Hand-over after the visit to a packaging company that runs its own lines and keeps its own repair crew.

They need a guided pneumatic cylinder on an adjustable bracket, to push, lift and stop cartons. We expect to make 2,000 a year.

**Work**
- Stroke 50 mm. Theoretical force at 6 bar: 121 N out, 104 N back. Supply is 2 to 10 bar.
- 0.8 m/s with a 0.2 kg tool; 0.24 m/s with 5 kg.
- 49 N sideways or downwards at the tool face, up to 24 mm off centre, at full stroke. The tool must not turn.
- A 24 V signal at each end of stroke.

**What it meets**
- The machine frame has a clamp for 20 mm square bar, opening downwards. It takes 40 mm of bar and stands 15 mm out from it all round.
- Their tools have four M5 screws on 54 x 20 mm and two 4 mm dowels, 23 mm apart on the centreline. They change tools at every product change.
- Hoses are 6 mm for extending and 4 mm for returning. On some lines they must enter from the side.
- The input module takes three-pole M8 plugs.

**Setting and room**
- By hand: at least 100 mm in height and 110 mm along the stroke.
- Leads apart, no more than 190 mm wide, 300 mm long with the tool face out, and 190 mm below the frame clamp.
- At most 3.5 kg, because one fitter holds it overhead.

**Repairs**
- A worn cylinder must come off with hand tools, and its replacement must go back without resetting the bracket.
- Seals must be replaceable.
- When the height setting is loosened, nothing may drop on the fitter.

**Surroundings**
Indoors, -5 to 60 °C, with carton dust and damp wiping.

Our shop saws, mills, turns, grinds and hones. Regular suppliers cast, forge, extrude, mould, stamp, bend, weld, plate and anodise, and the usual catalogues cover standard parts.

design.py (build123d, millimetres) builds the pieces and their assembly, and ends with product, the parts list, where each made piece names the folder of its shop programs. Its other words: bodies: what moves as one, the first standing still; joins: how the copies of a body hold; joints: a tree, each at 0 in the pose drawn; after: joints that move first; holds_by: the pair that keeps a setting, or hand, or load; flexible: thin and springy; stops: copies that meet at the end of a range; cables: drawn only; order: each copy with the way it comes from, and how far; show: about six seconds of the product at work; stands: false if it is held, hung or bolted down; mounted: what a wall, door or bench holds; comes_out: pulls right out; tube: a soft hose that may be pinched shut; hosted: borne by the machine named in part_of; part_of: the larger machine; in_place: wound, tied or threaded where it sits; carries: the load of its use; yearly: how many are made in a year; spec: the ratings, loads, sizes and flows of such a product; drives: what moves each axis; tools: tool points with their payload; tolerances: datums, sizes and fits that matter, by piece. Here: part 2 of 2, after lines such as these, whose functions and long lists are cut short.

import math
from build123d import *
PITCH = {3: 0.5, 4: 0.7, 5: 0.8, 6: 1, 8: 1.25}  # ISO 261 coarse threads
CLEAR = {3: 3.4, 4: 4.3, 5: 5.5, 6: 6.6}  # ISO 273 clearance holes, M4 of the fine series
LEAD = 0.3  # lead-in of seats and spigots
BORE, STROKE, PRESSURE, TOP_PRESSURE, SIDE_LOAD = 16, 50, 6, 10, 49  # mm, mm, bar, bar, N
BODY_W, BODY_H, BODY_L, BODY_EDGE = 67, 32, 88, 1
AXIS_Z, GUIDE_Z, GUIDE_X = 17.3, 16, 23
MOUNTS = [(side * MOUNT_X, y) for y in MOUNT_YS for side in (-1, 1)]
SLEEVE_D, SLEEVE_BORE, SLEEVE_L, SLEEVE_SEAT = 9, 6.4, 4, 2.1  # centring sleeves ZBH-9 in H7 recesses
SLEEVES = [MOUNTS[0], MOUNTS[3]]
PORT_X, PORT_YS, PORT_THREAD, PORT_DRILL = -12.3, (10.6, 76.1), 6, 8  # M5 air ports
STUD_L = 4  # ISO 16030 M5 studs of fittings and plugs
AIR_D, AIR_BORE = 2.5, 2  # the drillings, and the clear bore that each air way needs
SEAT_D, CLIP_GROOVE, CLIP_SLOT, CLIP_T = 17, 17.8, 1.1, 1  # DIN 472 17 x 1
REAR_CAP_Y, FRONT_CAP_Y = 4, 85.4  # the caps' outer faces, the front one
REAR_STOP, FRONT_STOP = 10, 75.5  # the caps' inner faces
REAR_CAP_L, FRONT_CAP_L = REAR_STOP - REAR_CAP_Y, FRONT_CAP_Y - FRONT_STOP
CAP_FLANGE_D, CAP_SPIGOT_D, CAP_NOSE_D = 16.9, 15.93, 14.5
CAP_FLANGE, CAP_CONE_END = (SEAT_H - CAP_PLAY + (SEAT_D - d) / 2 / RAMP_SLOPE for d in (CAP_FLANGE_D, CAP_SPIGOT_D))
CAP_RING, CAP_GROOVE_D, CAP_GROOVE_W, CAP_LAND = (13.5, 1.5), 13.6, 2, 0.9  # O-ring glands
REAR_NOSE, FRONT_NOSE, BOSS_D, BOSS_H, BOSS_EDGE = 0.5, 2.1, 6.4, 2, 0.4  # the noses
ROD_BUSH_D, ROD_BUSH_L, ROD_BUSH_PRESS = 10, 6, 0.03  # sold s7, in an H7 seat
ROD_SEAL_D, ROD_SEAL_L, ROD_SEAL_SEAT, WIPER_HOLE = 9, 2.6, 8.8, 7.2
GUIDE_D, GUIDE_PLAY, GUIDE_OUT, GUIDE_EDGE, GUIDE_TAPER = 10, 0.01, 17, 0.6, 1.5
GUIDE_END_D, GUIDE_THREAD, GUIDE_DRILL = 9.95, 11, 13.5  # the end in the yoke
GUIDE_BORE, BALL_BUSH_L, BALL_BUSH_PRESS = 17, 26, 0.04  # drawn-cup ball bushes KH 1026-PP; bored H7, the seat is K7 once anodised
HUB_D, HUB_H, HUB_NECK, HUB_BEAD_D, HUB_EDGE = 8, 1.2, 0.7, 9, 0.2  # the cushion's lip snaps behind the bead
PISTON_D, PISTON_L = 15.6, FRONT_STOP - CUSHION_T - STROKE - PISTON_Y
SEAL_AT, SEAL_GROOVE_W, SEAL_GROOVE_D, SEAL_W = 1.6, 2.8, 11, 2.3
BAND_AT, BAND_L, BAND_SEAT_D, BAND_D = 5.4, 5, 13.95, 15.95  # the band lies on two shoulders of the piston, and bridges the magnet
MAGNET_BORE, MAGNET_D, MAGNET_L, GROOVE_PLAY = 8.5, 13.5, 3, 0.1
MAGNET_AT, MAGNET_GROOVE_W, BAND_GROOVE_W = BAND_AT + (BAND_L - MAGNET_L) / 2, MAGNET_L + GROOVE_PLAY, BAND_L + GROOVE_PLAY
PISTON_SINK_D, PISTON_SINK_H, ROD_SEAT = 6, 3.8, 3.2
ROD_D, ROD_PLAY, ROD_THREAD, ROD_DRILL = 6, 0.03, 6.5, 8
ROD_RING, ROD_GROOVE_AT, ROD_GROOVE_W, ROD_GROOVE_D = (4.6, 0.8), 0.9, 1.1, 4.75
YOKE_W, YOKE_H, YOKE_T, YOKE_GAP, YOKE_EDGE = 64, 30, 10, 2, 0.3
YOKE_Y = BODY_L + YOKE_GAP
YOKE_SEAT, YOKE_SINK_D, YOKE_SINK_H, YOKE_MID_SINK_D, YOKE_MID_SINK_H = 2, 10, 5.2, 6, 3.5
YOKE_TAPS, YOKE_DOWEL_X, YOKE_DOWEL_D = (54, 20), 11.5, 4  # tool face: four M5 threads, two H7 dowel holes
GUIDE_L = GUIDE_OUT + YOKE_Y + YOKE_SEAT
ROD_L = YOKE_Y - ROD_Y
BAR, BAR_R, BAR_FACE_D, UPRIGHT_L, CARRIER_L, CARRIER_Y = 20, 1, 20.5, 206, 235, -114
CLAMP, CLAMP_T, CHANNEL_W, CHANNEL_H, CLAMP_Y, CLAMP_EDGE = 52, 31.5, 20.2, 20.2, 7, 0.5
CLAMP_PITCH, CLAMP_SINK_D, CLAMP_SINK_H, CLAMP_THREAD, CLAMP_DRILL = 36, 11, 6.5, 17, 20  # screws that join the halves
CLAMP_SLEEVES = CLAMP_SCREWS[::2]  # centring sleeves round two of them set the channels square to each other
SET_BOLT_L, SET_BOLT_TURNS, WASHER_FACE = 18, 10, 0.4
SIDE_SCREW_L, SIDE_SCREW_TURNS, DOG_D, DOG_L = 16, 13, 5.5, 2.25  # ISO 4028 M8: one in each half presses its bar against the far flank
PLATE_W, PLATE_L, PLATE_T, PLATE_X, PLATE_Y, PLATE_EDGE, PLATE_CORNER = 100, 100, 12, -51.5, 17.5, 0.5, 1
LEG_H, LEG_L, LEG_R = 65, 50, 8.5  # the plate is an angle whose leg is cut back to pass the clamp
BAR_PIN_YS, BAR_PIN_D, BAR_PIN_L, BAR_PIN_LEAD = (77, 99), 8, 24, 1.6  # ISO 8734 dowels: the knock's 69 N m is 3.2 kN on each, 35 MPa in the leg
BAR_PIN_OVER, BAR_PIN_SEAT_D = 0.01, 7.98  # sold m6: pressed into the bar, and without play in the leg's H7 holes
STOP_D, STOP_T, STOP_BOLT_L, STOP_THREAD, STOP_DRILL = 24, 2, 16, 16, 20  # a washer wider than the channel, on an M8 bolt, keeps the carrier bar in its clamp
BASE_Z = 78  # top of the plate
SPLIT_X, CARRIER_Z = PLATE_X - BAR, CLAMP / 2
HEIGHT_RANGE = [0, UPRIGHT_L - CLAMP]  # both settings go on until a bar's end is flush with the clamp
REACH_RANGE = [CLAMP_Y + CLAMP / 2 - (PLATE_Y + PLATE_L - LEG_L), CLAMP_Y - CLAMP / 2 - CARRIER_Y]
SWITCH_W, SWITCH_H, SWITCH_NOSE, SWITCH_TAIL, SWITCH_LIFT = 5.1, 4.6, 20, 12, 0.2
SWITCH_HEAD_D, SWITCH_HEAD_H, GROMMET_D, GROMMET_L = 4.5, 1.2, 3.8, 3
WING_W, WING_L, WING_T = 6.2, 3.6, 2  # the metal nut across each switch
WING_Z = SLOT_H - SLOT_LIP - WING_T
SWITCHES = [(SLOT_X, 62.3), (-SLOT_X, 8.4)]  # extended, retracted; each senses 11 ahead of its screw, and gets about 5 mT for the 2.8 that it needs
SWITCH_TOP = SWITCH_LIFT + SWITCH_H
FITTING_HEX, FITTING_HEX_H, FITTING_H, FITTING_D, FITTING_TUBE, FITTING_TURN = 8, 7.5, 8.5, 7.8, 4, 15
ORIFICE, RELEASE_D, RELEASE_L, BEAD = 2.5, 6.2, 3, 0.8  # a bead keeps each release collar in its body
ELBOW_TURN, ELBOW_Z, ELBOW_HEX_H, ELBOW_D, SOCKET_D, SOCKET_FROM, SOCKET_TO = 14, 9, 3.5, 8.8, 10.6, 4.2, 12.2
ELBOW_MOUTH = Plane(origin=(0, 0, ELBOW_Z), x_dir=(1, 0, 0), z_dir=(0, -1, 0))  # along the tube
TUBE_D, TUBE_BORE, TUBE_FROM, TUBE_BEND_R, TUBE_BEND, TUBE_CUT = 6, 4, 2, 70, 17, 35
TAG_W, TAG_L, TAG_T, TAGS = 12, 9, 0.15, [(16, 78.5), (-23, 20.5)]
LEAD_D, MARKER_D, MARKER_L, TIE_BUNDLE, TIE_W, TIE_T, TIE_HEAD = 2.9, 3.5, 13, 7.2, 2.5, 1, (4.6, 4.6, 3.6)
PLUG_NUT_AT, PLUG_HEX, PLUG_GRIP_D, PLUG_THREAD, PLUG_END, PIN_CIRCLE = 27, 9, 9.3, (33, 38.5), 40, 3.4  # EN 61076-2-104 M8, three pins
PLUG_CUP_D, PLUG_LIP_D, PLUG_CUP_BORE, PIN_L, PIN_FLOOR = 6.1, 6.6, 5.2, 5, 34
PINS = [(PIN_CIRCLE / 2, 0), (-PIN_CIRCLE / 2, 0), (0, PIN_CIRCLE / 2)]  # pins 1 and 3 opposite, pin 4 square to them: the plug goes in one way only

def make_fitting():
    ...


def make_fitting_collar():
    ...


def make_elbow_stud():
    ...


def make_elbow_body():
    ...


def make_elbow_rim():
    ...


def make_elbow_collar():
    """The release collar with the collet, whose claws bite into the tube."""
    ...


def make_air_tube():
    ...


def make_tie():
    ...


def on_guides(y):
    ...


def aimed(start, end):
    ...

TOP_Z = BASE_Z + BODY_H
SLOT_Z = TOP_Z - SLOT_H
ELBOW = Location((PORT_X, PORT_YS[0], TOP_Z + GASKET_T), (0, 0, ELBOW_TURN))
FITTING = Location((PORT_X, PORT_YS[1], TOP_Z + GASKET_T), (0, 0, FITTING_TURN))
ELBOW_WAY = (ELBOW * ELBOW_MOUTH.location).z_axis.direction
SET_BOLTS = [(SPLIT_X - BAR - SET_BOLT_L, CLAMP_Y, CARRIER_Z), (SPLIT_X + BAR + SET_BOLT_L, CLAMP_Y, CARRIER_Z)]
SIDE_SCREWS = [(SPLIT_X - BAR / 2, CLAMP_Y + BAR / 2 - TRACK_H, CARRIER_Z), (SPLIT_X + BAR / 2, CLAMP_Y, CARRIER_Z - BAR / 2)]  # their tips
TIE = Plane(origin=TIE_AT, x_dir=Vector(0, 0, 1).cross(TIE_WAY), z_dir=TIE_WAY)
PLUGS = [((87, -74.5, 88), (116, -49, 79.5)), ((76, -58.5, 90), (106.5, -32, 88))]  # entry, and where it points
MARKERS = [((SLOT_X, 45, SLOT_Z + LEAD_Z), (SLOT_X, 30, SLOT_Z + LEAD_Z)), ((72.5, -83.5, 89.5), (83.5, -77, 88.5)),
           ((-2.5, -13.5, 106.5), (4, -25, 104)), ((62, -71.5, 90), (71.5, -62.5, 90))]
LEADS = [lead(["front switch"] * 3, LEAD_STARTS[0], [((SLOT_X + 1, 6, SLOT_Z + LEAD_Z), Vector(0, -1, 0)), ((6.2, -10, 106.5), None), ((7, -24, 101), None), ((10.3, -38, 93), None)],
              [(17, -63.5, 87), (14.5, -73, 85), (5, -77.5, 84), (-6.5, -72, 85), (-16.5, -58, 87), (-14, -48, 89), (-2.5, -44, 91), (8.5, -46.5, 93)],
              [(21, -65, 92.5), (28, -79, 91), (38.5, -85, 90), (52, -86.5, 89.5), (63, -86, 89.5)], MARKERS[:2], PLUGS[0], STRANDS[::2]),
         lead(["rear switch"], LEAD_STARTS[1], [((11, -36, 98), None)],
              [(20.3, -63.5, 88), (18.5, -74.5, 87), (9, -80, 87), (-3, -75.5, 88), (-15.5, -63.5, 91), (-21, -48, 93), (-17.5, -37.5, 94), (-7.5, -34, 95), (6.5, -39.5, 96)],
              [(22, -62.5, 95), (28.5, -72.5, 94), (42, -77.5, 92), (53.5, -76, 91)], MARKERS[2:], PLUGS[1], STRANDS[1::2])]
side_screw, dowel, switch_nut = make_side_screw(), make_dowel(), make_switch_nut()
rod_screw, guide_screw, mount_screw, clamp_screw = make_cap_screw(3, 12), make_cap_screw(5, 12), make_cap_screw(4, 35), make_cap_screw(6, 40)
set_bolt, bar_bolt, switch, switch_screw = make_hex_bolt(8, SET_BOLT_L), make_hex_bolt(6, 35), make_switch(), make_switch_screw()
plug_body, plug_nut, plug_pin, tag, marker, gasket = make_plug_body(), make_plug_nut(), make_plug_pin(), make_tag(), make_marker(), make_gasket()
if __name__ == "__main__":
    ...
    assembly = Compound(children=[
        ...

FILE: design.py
        *[place * guide_screw for place in on_guides(YOKE_Y + YOKE_T - YOKE_SINK_H)],  # Guide screw, thread lock
        *[Pos(x, y, SLOT_Z) * switch for x, y in SWITCHES],  # Proximity switch
        *[Pos(x, y, SLOT_Z) * switch_screw for x, y in SWITCHES],  # Switch screw
        *[Pos(x, y, SLOT_Z + WING_Z) * switch_nut for x, y in SWITCHES],  # Switch nut
        *[Pos(PORT_X, y, TOP_Z) * gasket for y in PORT_YS],  # Sealing ring
        FITTING * make_fitting(),  # Straight fitting-1
        FITTING * Pos(0, 0, FITTING_H - RELEASE_L) * make_fitting_collar(),  # Fitting collar-1
        ELBOW * make_elbow_stud(),  # Elbow stud-1
        ELBOW * make_elbow_body(),  # Elbow body-1
        ELBOW * ELBOW_MOUTH.location * Pos(0, 0, SOCKET_TO) * make_elbow_rim(),  # Elbow rim-1
        ELBOW * ELBOW_MOUTH.location * make_elbow_collar(),  # Elbow collar-1
        ELBOW * ELBOW_MOUTH.location * make_air_tube(),  # Air tube-1
        *[Pos(x, y, TOP_Z) * tag for x, y in TAGS],  # Tag
        *[aimed(*ends) * marker for ends in MARKERS],  # Lead marker
        TIE.location * make_tie(),  # Cable tie-1
        *[aimed(*ends) * plug_body for ends in PLUGS],  # Plug body
        *[aimed(*ends) * plug_nut for ends in PLUGS],  # Plug nut
        *[aimed(*ends) * Pos(x, y, PIN_FLOOR) * plug_pin for ends in PLUGS for x, y in PINS],  # Plug pin
    ])


def copies(*names_and_counts):
    """Names of copies: a name alone is one copy, (name, n) are n."""
    pairs = [item if isinstance(item, tuple) else (item, 1) for item in names_and_counts]
    return [f"{name}-{k + 1}" for name, count in pairs for k in range(count)]


def put(names, way, travel):
    return {"put": names, "from": list(way), "travel": travel}


def fit(d, size, at, **more):
    """A round feature of a drawing, by its diameter, its ISO 286 band and a point on its axis."""
    return {"at": list(at), "d": d, "size": size, **more}


def drawing(datums, *features):
    return {"general": "ISO 2768-mK", "datums": [list(p) for p in datums], "features": list(features)}


def sleeve_fits(places, z):
    return [fit(SLEEVE_D, "H7", (x, y, z), position=0.02) for x, y in places]


def cap_fits(length, nose):
    """Spigot, O-ring gland and flange."""
    return [fit(CAP_SPIGOT_D, "h8", (0, 0, nose + 2 * LEAD)), fit(CAP_GROOVE_D, "h9", (0, 0, nose + CAP_LAND + CAP_GROOVE_W / 2)), fit(CAP_FLANGE_D, "h9", (0, 0, length - CAP_FLANGE / 2))]


def switch_joints(name, number):
    """A switch slides from the retracted yoke until its screw reaches the slot's open rear end; its screw jacks it against the slot's lips."""
    x, y = SWITCHES[number - 1]
    return [{"name": f"{name} lock", "type": "screw", "on": name, "moves": f"{name} screw", "at": [x, y, SLOT_Z], "axis": ABOVE, "pitch": PITCH[3], "range": [0, 360], "comes_out": True},
            {"name": f"{name} setting", "type": "slide", "on": "carrier", "moves": name, "at": [x, y, SLOT_Z], "axis": REAR, "range": [y + SWITCH_NOSE - YOKE_Y, y],
             "after": {f"{name} lock": 180}, "holds_by": [f"Switch screw-{number}", "Housing-1"], "comes_out": True}]


FRONT, REAR, ABOVE, BELOW, FROM_LEFT, FROM_RIGHT = (0, 1, 0), (0, -1, 0), (0, 0, 1), (0, 0, -1), (-1, 0, 0), (1, 0, 0)
PUSH = round(PRESSURE / 10 * math.pi / 4 * BORE ** 2)  # 121 N out
PULL = round(PRESSURE / 10 * math.pi / 4 * (BORE ** 2 - ROD_D ** 2))  # 104 N back
STUD_THREAD = [{"male": True, "d": 5, "pitch": PITCH[5], "from": [0, 0, 0], "to": [0, 0, -STUD_L]}]
BUSH_NAME = "linear ball bush KH 1026-PP, 10 x 17 x 26, drawn cup, sealed at both ends, greased, 510 N"
CLIP_FLANKS = (REAR_CAP_Y - CLIP_T, FRONT_CAP_Y + CLIP_T)  # those that bear; the cutter makes the grooves 1.1 H13 wide
LOCKS = ("height lock", "height side lock", "reach lock", "reach side lock")
SWITCH_NAME = "magnetic proximity switch for T-slot 8, PNP, 24 V DC, 100 mA, with 0.3 m lead"
PLUG_NAME = "moulded cable plug M8 A, 3 pins, straight, 60 V, 3 A"
FITTING_NAME = "push-in pneumatic fitting M5, 4 mm tube, straight, miniature, 10 bar"
ELBOW_NAME = "push-in elbow M5, 6 mm tube, swivelling, miniature, 10 bar"

product = {
    "name": "Guided pneumatic cylinder, bore 16, stroke 50, on a bar bracket",
    "yearly": 2000,
    "pieces": {
        "Housing": {"folder": "housing", "material": "aluminium 6063-T6", "finish": "anodised aluminium"},
        "Yoke": {"folder": "yoke", "material": "mild steel S235", "finish": "#b4ccd4 zinc steel"},
        "Guide rod": {"folder": "guide_rod", "material": "hardened shaft steel", "finish": "chrome"},  # the shafting comes hard chromed
        "Piston rod": {"folder": "piston_rod", "material": "stainless steel 303", "finish": "stainless steel"},
        "Piston": {"folder": "piston", "material": "aluminium 6061-T6", "finish": "aluminium"},
        "Front cap": {"folder": "front_cap", "material": "aluminium 6061-T6", "finish": "anodised aluminium"},
        "Rear cap": {"folder": "rear_cap", "material": "aluminium 6061-T6", "finish": "anodised aluminium"},
        "Cushion": {"folder": "cushion", "material": "TPU", "finish": "natural white plastic"},  # 92 Shore A
        "Adapter plate": {"folder": "adapter_plate", "material": "aluminium 6061-T6", "finish": "brushed aluminium"},
        "Upright bar": {"folder": "upright_bar", "material": "stainless steel 304", "finish": "#c9c1b0 brushed stainless steel"},
        "Carrier bar": {"folder": "carrier_bar", "material": "stainless steel 304", "finish": "#c9c1b0 brushed stainless steel"},
        "Upright clamp": {"folder": "upright_clamp", "material": "aluminium 6061-T6", "finish": "brushed aluminium"},
        "Carrier clamp": {"folder": "carrier_clamp", "material": "aluminium 6061-T6", "finish": "brushed aluminium"},
        "Clamp screw, thread lock": {"bought": "ISO4762 M6x40", "finish": "stainless steel"},  # A4-80, 10 N m: 8 kN each
        "Set bolt, locking patch": {"bought": f"ISO4017 M8x{SET_BOLT_L}", "finish": "stainless steel"},
        "Side screw, locking patch": {"bought": f"set screw ISO 4028 M8 x {SIDE_SCREW_L}, dog point, hexagon socket, 45H", "material": "hardened steel", "finish": "zinc steel", "grams": 5,
                                      "threads": [{"male": True, "d": 8, "pitch": PITCH[8], "from": [0, 0, SIDE_SCREW_L], "to": [0, 0, DOG_L]}]},
        "Dowel pin": {"bought": "hardened dowel pin 8 m6 x 24, steel, ISO 8734", "material": "hardened steel, 60 HRC", "finish": "ground steel", "grams": 9.47},
        "Plate bolt, thread lock": {"bought": "ISO4017 M6x35", "finish": "stainless steel"},  # A2-70, 7 N m: 6 kN each
        "Washer": {"bought": "ISO7089 M6", "finish": "stainless steel"},
        "Stop washer": {"bought": "large washer 8.4 x 24 x 2, stainless steel, ISO 7093", "material": "stainless steel", "finish": "stainless steel", "grams": 6.2},
        "Stop bolt, thread lock": {"bought": f"ISO4017 M8x{STOP_BOLT_L}", "finish": "stainless steel"},
        "Mounting screw, thread lock": {"bought": "ISO4762 M4x35", "finish": "stainless steel"},
        "Guide screw, thread lock": {"bought": "ISO4762 M5x12"},
        "Rod screw, thread lock": {"bought": "ISO4762 M3x12", "material": "steel 12.9"},  # 1.2 N m give 2 kN, twice the knock; it breaks at 6.1 kN
        "Port plug": {"bought": "screw plug M5, collar 7, hexagon socket 2.5", "material": "steel", "finish": "zinc steel", "grams": 0.8, "threads": STUD_THREAD},
        "Sealing ring": {"bought": "sealing ring 5 x 7 x 0.6, polyamide", "material": "PA6", "finish": "white plastic", "grams": 0.01},
        "Centring sleeve": {"bought": "centring sleeve 9 h7 x 6.4 x 4", "material": "stainless steel", "finish": "stainless steel", "grams": 1},
        "Ball bush": {"bought": BUSH_NAME, "material": "bearing steel", "finish": "ground steel", "grams": 14.5},
        "Bush seal": {"bought": BUSH_NAME, "material": "rubber NBR", "finish": "black rubber", "grams": 0.1},
        "Rod bush": {"bought": "sintered bronze bush 6 x 10 x 6", "material": "sintered bronze SINT-A50, oil-soaked", "finish": "bronze, brass-coloured", "grams": 2},
        "Rod seal": {"bought": "pneumatic rod seal with wiper 6 x 9 x 2.6, NBR, 10 bar", "material": "rubber NBR", "finish": "black rubber", "grams": 0.1},
        "Piston seal": {"bought": "pneumatic piston seal 16 x 11 x 2.3, double acting, NBR, 10 bar", "material": "rubber NBR", "finish": "black rubber", "grams": 0.3},
        "Wear band": {"bought": "piston guide ring for bore 16, 5 wide, wall 1 +0/-0.04, split, PTFE composite", "material": "PTFE", "finish": "brown plastic", "grams": 0.5, "flexible": True},
        "Magnet ring": {"bought": "piston magnet ring 13.5 x 8.5 x 3, split, rubber-bonded neodymium, 0.55 T, magnetised along", "material": "rubber NBR, filled with neodymium alloy", "finish": "dark grey rubber", "grams": 1.4},
        "Cap O-ring": {"bought": "ORING 13.5x1.5", "material": "rubber NBR"},
        "Rod O-ring": {"bought": "ORING 4.6x0.8", "material": "rubber NBR"},
        "Circlip": {"bought": "bore circlip DIN 472 17 x 1, groove 17.8 x 1.1", "material": "spring steel", "finish": "zinc steel", "grams": 0.8},
        "Proximity switch": {"bought": SWITCH_NAME, "material": "PA6", "finish": "#2e2e30 plastic", "grams": 2},
        "Switch nut": {"bought": SWITCH_NAME, "material": "brass, nickel plated", "finish": "nickel", "grams": 0.3,
                       "threads": [{"male": False, "d": 3, "pitch": PITCH[3], "from": [0, 0, 0], "to": [0, 0, WING_T]}]},
        "Switch screw": {"bought": SWITCH_NAME, "material": "stainless steel", "finish": "nickel", "grams": 0.3,
                         "threads": [{"male": True, "d": 3, "pitch": PITCH[3], "from": [0, 0, SWITCH_TOP - SWITCH_HEAD_H], "to": [0, 0, 0]}]},
        "Straight fitting": {"bought": FITTING_NAME, "material": "brass", "finish": "nickel", "grams": 3, "threads": STUD_THREAD},
        "Fitting collar": {"bought": FITTING_NAME, "material": "POM", "finish": "#1c2238 plastic", "grams": 0.1},
        "Elbow stud": {"bought": ELBOW_NAME, "material": "brass", "finish": "nickel", "grams": 2, "threads": STUD_THREAD},
        "Elbow body": {"bought": ELBOW_NAME, "material": "PBT", "finish": "black plastic", "grams": 1.6},
        "Elbow rim": {"bought": ELBOW_NAME, "material": "stainless steel", "finish": "stainless steel", "grams": 0.2},
        "Elbow collar": {"bought": ELBOW_NAME, "material": "POM", "finish": "#2442c4 plastic", "grams": 0.3},
        "Air tube": {"bought": "polyurethane air tube 6 x 4, 10 bar", "material": "TPU", "finish": "#f02a1c plastic", "grams": 0.6, "tube": TUBE_D},
        "Tag": {"bought": "self-adhesive polyester tag 12 x 9", "material": "PET", "finish": "white plastic", "grams": 0.02},
        "Lead marker": {"bought": "wrap-around cable label, 13 wide, vinyl", "material": "PVC", "finish": "white plastic", "grams": 0.05, "flexible": True},
        "Cable tie": {"bought": "cable tie 2.5 x 100, nylon, 80 N", "material": "pa66", "finish": "natural white nylon", "grams": 0.2, "flexible": True},
        "Plug body": {"bought": PLUG_NAME, "material": "PVC", "finish": "black plastic", "grams": 2.5},
        "Plug nut": {"bought": PLUG_NAME, "material": "brass, nickel plated", "finish": "nickel", "grams": 2.5, "hosted": True,  # screws into the host's input module
                     "threads": [{"male": True, "d": 8, "pitch": 1, "from": [0, 0, PLUG_THREAD[0]], "to": [0, 0, PLUG_THREAD[1]]}]},
        "Plug pin": {"bought": PLUG_NAME, "material": "brass, gold plated", "finish": "gold", "grams": 0.04},
    },
    "bodies": {
        "upright": ["Upright bar-1"],
        "clamp": copies("Upright clamp", "Carrier clamp", ("Clamp screw, thread lock", 4)) + ["Centring sleeve-3", "Centring sleeve-4"],
        "height bolt": ["Set bolt, locking patch-1"],
        "reach bolt": ["Set bolt, locking patch-2"],
        "height side screw": ["Side screw, locking patch-1"],
        "reach side screw": ["Side screw, locking patch-2"],
        "carrier": copies("Carrier bar", "Stop washer", "Stop bolt, thread lock", "Adapter plate", ("Washer", 2), ("Plate bolt, thread lock", 2), ("Dowel pin", 2), ("Centring sleeve", 2), "Housing", ("Mounting screw, thread lock", 4),
                          ("Ball bush", 4), ("Bush seal", 8), "Rear cap", "Front cap", ("Cap O-ring", 2), ("Circlip", 2), "Rod bush", "Rod seal", ("Sealing ring", 4), ("Port plug", 2),
                          "Straight fitting", "Fitting collar", "Elbow stud", ("Tag", 2), "Cable tie", ("Plug body", 2), ("Plug nut", 2), ("Plug pin", 6)) + copies(("Lead marker", 4))[1:],
        "front switch": ["Proximity switch-1", "Switch nut-1", "Lead marker-1"],
        "front switch screw": ["Switch screw-1"],
        "rear switch": ["Proximity switch-2", "Switch nut-2"],
        "rear switch screw": ["Switch screw-2"],
        "elbow": copies("Elbow body", "Elbow rim", "Elbow collar", "Air tube"),
        "slide": copies("Piston", "Piston seal", "Magnet ring", "Wear band", ("Cushion", 2), "Piston rod", "Rod O-ring", ("Rod screw, thread lock", 2), "Yoke", ("Guide rod", 2), ("Guide screw, thread lock", 2)),
    },
    "joins": [
        *[[name, "Housing-1", "press"] for name in copies(("Ball bush", 4))],
        *[[name, "Carrier bar-1", "press"] for name in copies(("Dowel pin", 2))],
        ["Rod bush-1", "Front cap-1", "press"],
        *[[name, "Housing-1", "snap"] for name in copies(("Circlip", 2))],
        *[[name, "Piston-1", "snap"] for name in copies(("Cushion", 2))],
        *[[name, "Housing-1", "glue"] for name in copies(("Tag", 2))],
        ["Air tube-1", "Elbow collar-1", "clamp"],
        ["Air tube-1", "Elbow body-1", "press"],  # it is pushed by hand through the elbow's own lip seal
    ],
    "joints": [
        # At 15 N m a set bolt holds its bar with about 3 kN, against 202 N of thrust and the cushions' knock of 1 kN.
        # The knock acts 69 above the carrier bar, so it turns both bars with 69 N m. The side screws, tightened first to 15 N m, press them
        # on a flank with 9.4 kN: a bar begins to lift at 81 N m and tips at 244. The parting face slips at 120 N m.
        {"name": "height lock", "type": "screw", "on": "clamp", "moves": "height bolt", "at": SET_BOLTS[0], "axis": FROM_LEFT, "pitch": PITCH[8], "range": [0, SET_BOLT_TURNS * 360], "comes_out": True},
        {"name": "reach lock", "type": "screw", "on": "clamp", "moves": "reach bolt", "at": SET_BOLTS[1], "axis": FROM_RIGHT, "pitch": PITCH[8], "range": [0, SET_BOLT_TURNS * 360], "comes_out": True},
        {"name": "height side lock", "type": "screw", "on": "clamp", "moves": "height side screw", "at": SIDE_SCREWS[0], "axis": FRONT, "pitch": PITCH[8], "range": [0, SIDE_SCREW_TURNS * 360], "comes_out": True},
        {"name": "reach side lock", "type": "screw", "on": "clamp", "moves": "reach side screw", "at": SIDE_SCREWS[1], "axis": BELOW, "pitch": PITCH[8], "range": [0, SIDE_SCREW_TURNS * 360], "comes_out": True},
        {"name": "height", "type": "slide", "on": "upright", "moves": "clamp", "at": [SPLIT_X - BAR / 2, CLAMP_Y, CARRIER_Z], "axis": ABOVE, "range": HEIGHT_RANGE,
         "after": {"height lock": 180, "height side lock": 180}, "holds_by": ["Set bolt, locking patch-1", "Upright bar-1"]},
        {"name": "reach", "type": "slide", "on": "clamp", "moves": "carrier", "at": [SPLIT_X + BAR / 2, CLAMP_Y, CARRIER_Z], "axis": FRONT, "range": REACH_RANGE,
         "after": {"reach lock": 180, "reach side lock": 180}, "holds_by": ["Set bolt, locking patch-2", "Carrier bar-1"]},
        {"name": "stroke", "type": "slide", "on": "carrier", "moves": "slide", "at": [0, FRONT_STOP, BASE_Z + AXIS_Z], "axis": FRONT, "range": [0, STROKE]},
        *switch_joints("front switch", 1),
        *switch_joints("rear switch", 2),
        {"name": "elbow swivel", "type": "hinge", "on": "carrier", "moves": "elbow", "at": list(ELBOW.position), "axis": ABOVE},
    ],
    "stops": [
        {"joint": "stroke", "at": 0, "between": ["Cushion-1", "Rear cap-1"]},
        {"joint": "stroke", "at": STROKE, "between": ["Cushion-2", "Front cap-1"]},
        *[{"joint": "height", "at": end, "between": ["Side screw, locking patch-1", "Upright bar-1"]} for end in HEIGHT_RANGE],
        {"joint": "reach", "at": REACH_RANGE[0], "between": ["Adapter plate-1", "Carrier clamp-1"]},
        {"joint": "reach", "at": REACH_RANGE[1], "between": ["Stop washer-1", "Carrier clamp-1"]},
    ],
    # Outward force at 6 and at 10 bar. The speed holds for 0.2 kg on the yoke; with 5 kg the cushions' 0.15 J allow 240 mm/s, set by the host's throttles.
    "drives": [{"joint": "stroke", "by": ["Housing-1", "Piston-1"], "rated": PUSH, "peak": round(PUSH * TOP_PRESSURE / PRESSURE), "speed": 800, "brake": False}],
    "tools": [{"on": "Yoke-1", "at": [0, YOKE_Y + YOKE_T, BASE_Z + GUIDE_Z], "payload_kg": 5}],
    # Air: 6 bar (2 to 10) from the host's five-port valve; the elbow feeds the rear chamber, the straight fitting the front one. The host's dump valve is the stop;
    # its soft-start valve then refills the cylinder slowly, so that the first stroke is no faster than the rest.
    # 24 V DC, 2 x 110 mA, from the host's input module: pin 1 plus, pin 3 0 V, pin 4 signal of each M8 plug.
    # The first three-core lead serves the switch for "extended", the second the switch for "retracted".
    "cables": [{"d": LEAD_D, "finish": "#b8bcc0 plastic", "through": points} for points in LEADS],
    "order": [
        put(["Upright bar-1"], ABOVE, 10),
        {"group": "cross clamp", "steps": [put(["Carrier clamp-1"], FROM_RIGHT, 10), put(["Centring sleeve-3", "Centring sleeve-4"], FROM_LEFT, 10),
                                           put(["Upright clamp-1"], FROM_LEFT, 10), put(copies(("Clamp screw, thread lock", 4)), FROM_LEFT, 50)]},
        put(["@cross clamp"], ABOVE, UPRIGHT_L + 5),
        put(["Side screw, locking patch-1"], FRONT, 20),
        put(["Set bolt, locking patch-1"], FROM_LEFT, 20),
        {"group": "carrier bar", "steps": [put(["Carrier bar-1"], FRONT, 10), put(copies(("Dowel pin", 2)), FROM_RIGHT, 15)]},
        put(["@carrier bar"], FRONT, 155),
        put(["Stop washer-1"], REAR, 10),
        put(["Stop bolt, thread lock-1"], REAR, 20),
        put(["Side screw, locking patch-2"], BELOW, 20),
        put(["Set bolt, locking patch-2"], FROM_RIGHT, 20),
        put(["Adapter plate-1"], FROM_RIGHT, 30),
        put(copies(("Washer", 2)), FROM_LEFT, 10),
        put(copies(("Plate bolt, thread lock", 2)), FROM_LEFT, 40),
        put(copies(("Centring sleeve", 2)), ABOVE, 10),
        {"group": "cylinder", "steps": [
            put(["Housing-1"], ABOVE, 10),
            put(copies(("Ball bush", 2), ("Bush seal", 4)), FRONT, 60),
            put(["Ball bush-3", "Ball bush-4", *copies(("Bush seal", 8))[4:]], FRONT, 30),
            {"group": "rear cap", "steps": [put(["Rear cap-1"], REAR, 10), put(["Cap O-ring-1"], FRONT, 10)]},
            put(["@rear cap"], REAR, 15),
            put(["Circlip-1"], REAR, 10),
            {"group": "piston", "steps": [
                put(["Piston-1"], FRONT, 10),
                put(["Piston seal-1"], REAR, 10),
                {"put": ["Magnet ring-1"], "in_place": "opened"},
                {"put": ["Wear band-1"], "in_place": "opened"},
                put(["Cushion-1"], REAR, 5),
                put(["Cushion-2"], FRONT, 5),
                {"group": "rod", "steps": [put(["Piston rod-1"], FRONT, 10), put(["Rod O-ring-1"], REAR, 5)]},
                put(["@rod"], FRONT, 10),
                put(["Rod screw, thread lock-1"], REAR, 20)]},
            put(["@piston"], FRONT, 85),
            {"group": "front cap", "steps": [put(["Front cap-1"], FRONT, 10), put(["Rod seal-1"], REAR, 15), put(["Rod bush-1"], REAR, 10), put(["Cap O-ring-2"], REAR, 10)]},
            put(["@front cap"], FRONT, 20),
            put(["Circlip-2"], FRONT, 10),
            {"group": "yoke", "steps": [put(["Yoke-1"], FRONT, 10), put(copies(("Guide rod", 2)), REAR, 10), put(copies(("Guide screw, thread lock", 2)), FRONT, 20)]},
            put(["@yoke"], FRONT, 115),
            put(["Rod screw, thread lock-2"], FRONT, 20),  # all three yoke screws are tightened now, so that the rods line up with their bearings
            put(copies(("Sealing ring", 2)), FROM_LEFT, 10),
            put(copies(("Port plug", 2)), FROM_LEFT, 10)]},
        put(["@cylinder"], ABOVE, 10),
        put(copies(("Mounting screw, thread lock", 4)), ABOVE, 50),
        put(["Proximity switch-1", "Switch nut-1", "Switch screw-1"], REAR, 90),
        put(["Proximity switch-2", "Switch nut-2", "Switch screw-2"], REAR, 35),
        put(["Sealing ring-3", "Sealing ring-4"], ABOVE, 5),
        put(["Straight fitting-1", "Fitting collar-1"], ABOVE, 10),
        put(["Elbow stud-1", "Elbow body-1", "Elbow rim-1", "Elbow collar-1"], ABOVE, 10),
        put(["Air tube-1"], ELBOW_WAY, 20),
        put(copies(("Tag", 2)), ABOVE, 5),
        put(copies(("Plug body", 2), ("Plug nut", 2), ("Plug pin", 6)), ABOVE, 10),  # they come moulded onto the switches' leads
        {"put": copies(("Lead marker", 4)), "in_place": "wound"},
        {"put": ["Cable tie-1"], "in_place": "tied"},
    ],
    "show": [
        {"move": {"stroke": STROKE}, "seconds": 0.6}, {"move": {"stroke": 0}, "seconds": 0.6},
        {"move": dict.fromkeys(LOCKS, 180), "seconds": 0.5},
        {"move": {"height": 90}, "seconds": 1}, {"move": {"reach": 65}, "seconds": 0.9},
        {"move": dict.fromkeys(LOCKS, 0), "seconds": 0.5},
        {"move": {"stroke": STROKE}, "seconds": 0.6}, {"move": {"stroke": 0}, "seconds": 0.6}, {"move": {"stroke": STROKE}, "seconds": 0.6},
    ],
    "carries": [{"on": ["Yoke-1"], "newtons": SIDE_LOAD}],
    "tolerances": {  # the rod seats of housing and yoke match within 0.02, and so do the recesses of each pair of sleeves
        "Housing": drawing([(-GUIDE_X, BODY_L / 2, 0), (0, BODY_L / 2, AXIS_Z), (0, 0, GUIDE_Z / 4)],
                           fit(BORE, "H7", (0, BODY_L / 2, AXIS_Z), ra=0.4),
                           *[fit(GUIDE_BORE, "H7", (side * GUIDE_X, BODY_L - 10, GUIDE_Z), position=0.02) for side in (-1, 1)],
                           *[fit(SEAT_D, "H9", (0, y, AXIS_Z)) for y in (REAR_CAP_Y - 2 * CLIP_T, FRONT_CAP_Y + 2 * CLIP_T)],
                           *[fit(CLIP_GROOVE, "H11", (0, y, AXIS_Z)) for y in (REAR_CAP_Y - CLIP_T / 2, FRONT_CAP_Y + CLIP_T / 2)],
                           *[{"at": [(SEAT_D + CLIP_GROOVE) / 4, y, AXIS_Z], "place": 0.02} for y in CLIP_FLANKS],
                           *sleeve_fits(MOUNTS, SLEEVE_SEAT / 2),
                           *[fit(CLEAR[4], "H12", (x, y, BODY_H / 2), position=0.1) for x, y in MOUNTS]),
        "Front cap": drawing([((WIPER_HOLE + CAP_FLANGE_D) / 4, 0, FRONT_CAP_L), (CAP_SPIGOT_D / 2, 0, FRONT_CAP_L / 2 + 1)], *cap_fits(FRONT_CAP_L, FRONT_NOSE),
                             fit(ROD_BUSH_D, "H7", (0, 0, ROD_BUSH_L / 2), position=0.02), fit(ROD_SEAL_D, "H9", (0, 0, ROD_SEAL_SEAT - 1))),
        "Rear cap": drawing([((BOSS_D + CAP_FLANGE_D) / 4, 0, REAR_CAP_L), (CAP_SPIGOT_D / 2, 0, REAR_NOSE + 2 * LEAD)], *cap_fits(REAR_CAP_L, REAR_NOSE)),
        "Piston": drawing([((CLEAR[3] + ROD_D) / 4, 0, PISTON_L + HUB_H - ROD_SEAT), (ROD_D / 2, 0, PISTON_L)],
                          fit(ROD_D, "H8", (0, 0, PISTON_L)), fit(PISTON_D, "h10", (0, 0, SEAL_AT / 2)),
                          fit(SEAL_GROOVE_D, "h9", (0, 0, SEAL_AT + 1)), fit(MAGNET_BORE, "h11", (0, 0, MAGNET_AT + 1)),
                          *[fit(BAND_SEAT_D, "h8", (0, 0, z)) for z in (BAND_AT + 0.5, BAND_AT + BAND_L - 0.5)]),
        "Piston rod": drawing([(ROD_D / 3, 0, 0), ((ROD_D - ROD_PLAY) / 2, 0, ROD_L / 2)],
                              fit(ROD_D - ROD_PLAY, "h7", (0, 0, ROD_L / 2), ra=0.4), fit(ROD_GROOVE_D, "h9", (0, 0, ROD_GROOVE_AT + ROD_GROOVE_W / 2))),
        "Guide rod": drawing([(GUIDE_D / 2 - 1, 0, GUIDE_L), ((GUIDE_D - GUIDE_PLAY) / 2, 0, GUIDE_L / 2)], fit(GUIDE_END_D, "h8", (0, 0, GUIDE_L - YOKE_SEAT / 2)),
                             fit(GUIDE_D - GUIDE_PLAY, [0, GUIDE_PLAY], (0, 0, GUIDE_L / 2))),  # the shafting as sold, ground to 10 h6
        "Yoke": drawing([(0, YOKE_H / 3, 0), (-GUIDE_X, 0, YOKE_SEAT / 2), (GUIDE_X, 0, YOKE_SEAT / 2)],
                        *[fit(GUIDE_D, "H7", (side * GUIDE_X, 0, YOKE_SEAT / 2), position=0.02) for side in (-1, 1)],
                        *[fit(YOKE_DOWEL_D, "H7", (side * YOKE_DOWEL_X, 0, YOKE_T / 2), position=0.05) for side in (-1, 1)]),
        "Adapter plate": drawing([(0, PLATE_Y + PLATE_L / 2, 0), (PLATE_X, BAR_PIN_YS[1], -LEG_H / 2)], *sleeve_fits(SLEEVES, -SLEEVE_SEAT / 2),
                                 *[{"at": [x, y, -PLATE_T / 2], "position": 0.1} for x, y in MOUNTS],
                                 *[fit(BAR_PIN_D, "H7", (PLATE_X + PLATE_T / 2, y, CARRIER_Z - BASE_Z), position=0.02) for y in BAR_PIN_YS]),
        "Carrier bar": drawing([(BAR / 2, 0, CARRIER_L / 2), (0, BAR / 2, CARRIER_L / 2)], *[fit(BAR_PIN_SEAT_D, "H7", (BAR / 4, 0, y - CARRIER_Y), position=0.02) for y in BAR_PIN_YS]),
        **dict.fromkeys(("Upright clamp", "Carrier clamp"), drawing([(0, -CLAMP_PITCH / 2, 0), (0, -BAR / 2, BAR / 2)], *sleeve_fits(CLAMP_SLEEVES, SLEEVE_SEAT / 2),
                                                                    {"at": [CLAMP / 4, CHANNEL_W - BAR / 2, BAR / 2], "place": 0.05}, {"at": [CLAMP / 4, 0, CHANNEL_H], "place": 0.05})),
        "together": [["Adapter plate", "Carrier bar"]],
    },
    "stands": False,
    "mounted": ["Upright bar-1"],
    # The host clamps the top 40 of the upright, which leaves 114 of the height setting; its guard keeps fingers from the yoke
    "part_of": "packaging machine",

    "spec": {
        "grams": 2940,
        "volts": 24,
        "celsius": [-5, 60],
        "work": [{"drive": "stroke", "by": "fluid", "out": "stroke", "travel": STROKE, "newtons": PULL, "rated": PUSH}],  # the return stroke is the weaker
        "loads": [{"in": "Housing-1", "bar": TOP_PRESSURE}, {"on": "Yoke-1", "newtons": SIDE_LOAD, "way": [1, 0, 0]},
                  {"on": "Yoke-1", "newtons": SIDE_LOAD, "way": [0, 0, -1], "at": [GUIDE_X + 1, YOKE_Y + YOKE_T, BASE_Z + GUIDE_Z]}],  # 1.2 N m about the stroke
        "flows": [{"of": "air", "bar": TOP_PRESSURE, "bore": AIR_BORE, "in": list((ELBOW * ELBOW_MOUTH.location * Pos(0, 0, SOCKET_TO)).position), "out": [0, PORT_YS[0], BASE_Z + AXIS_Z + 7.8]},
                  {"of": "air", "bar": TOP_PRESSURE, "bore": AIR_BORE, "in": [PORT_X, PORT_YS[1], TOP_Z + FITTING_H - 1], "out": [0, FRONT_STOP - STROKE / 2, BASE_Z + AXIS_Z + 5.5]}],
    },
}
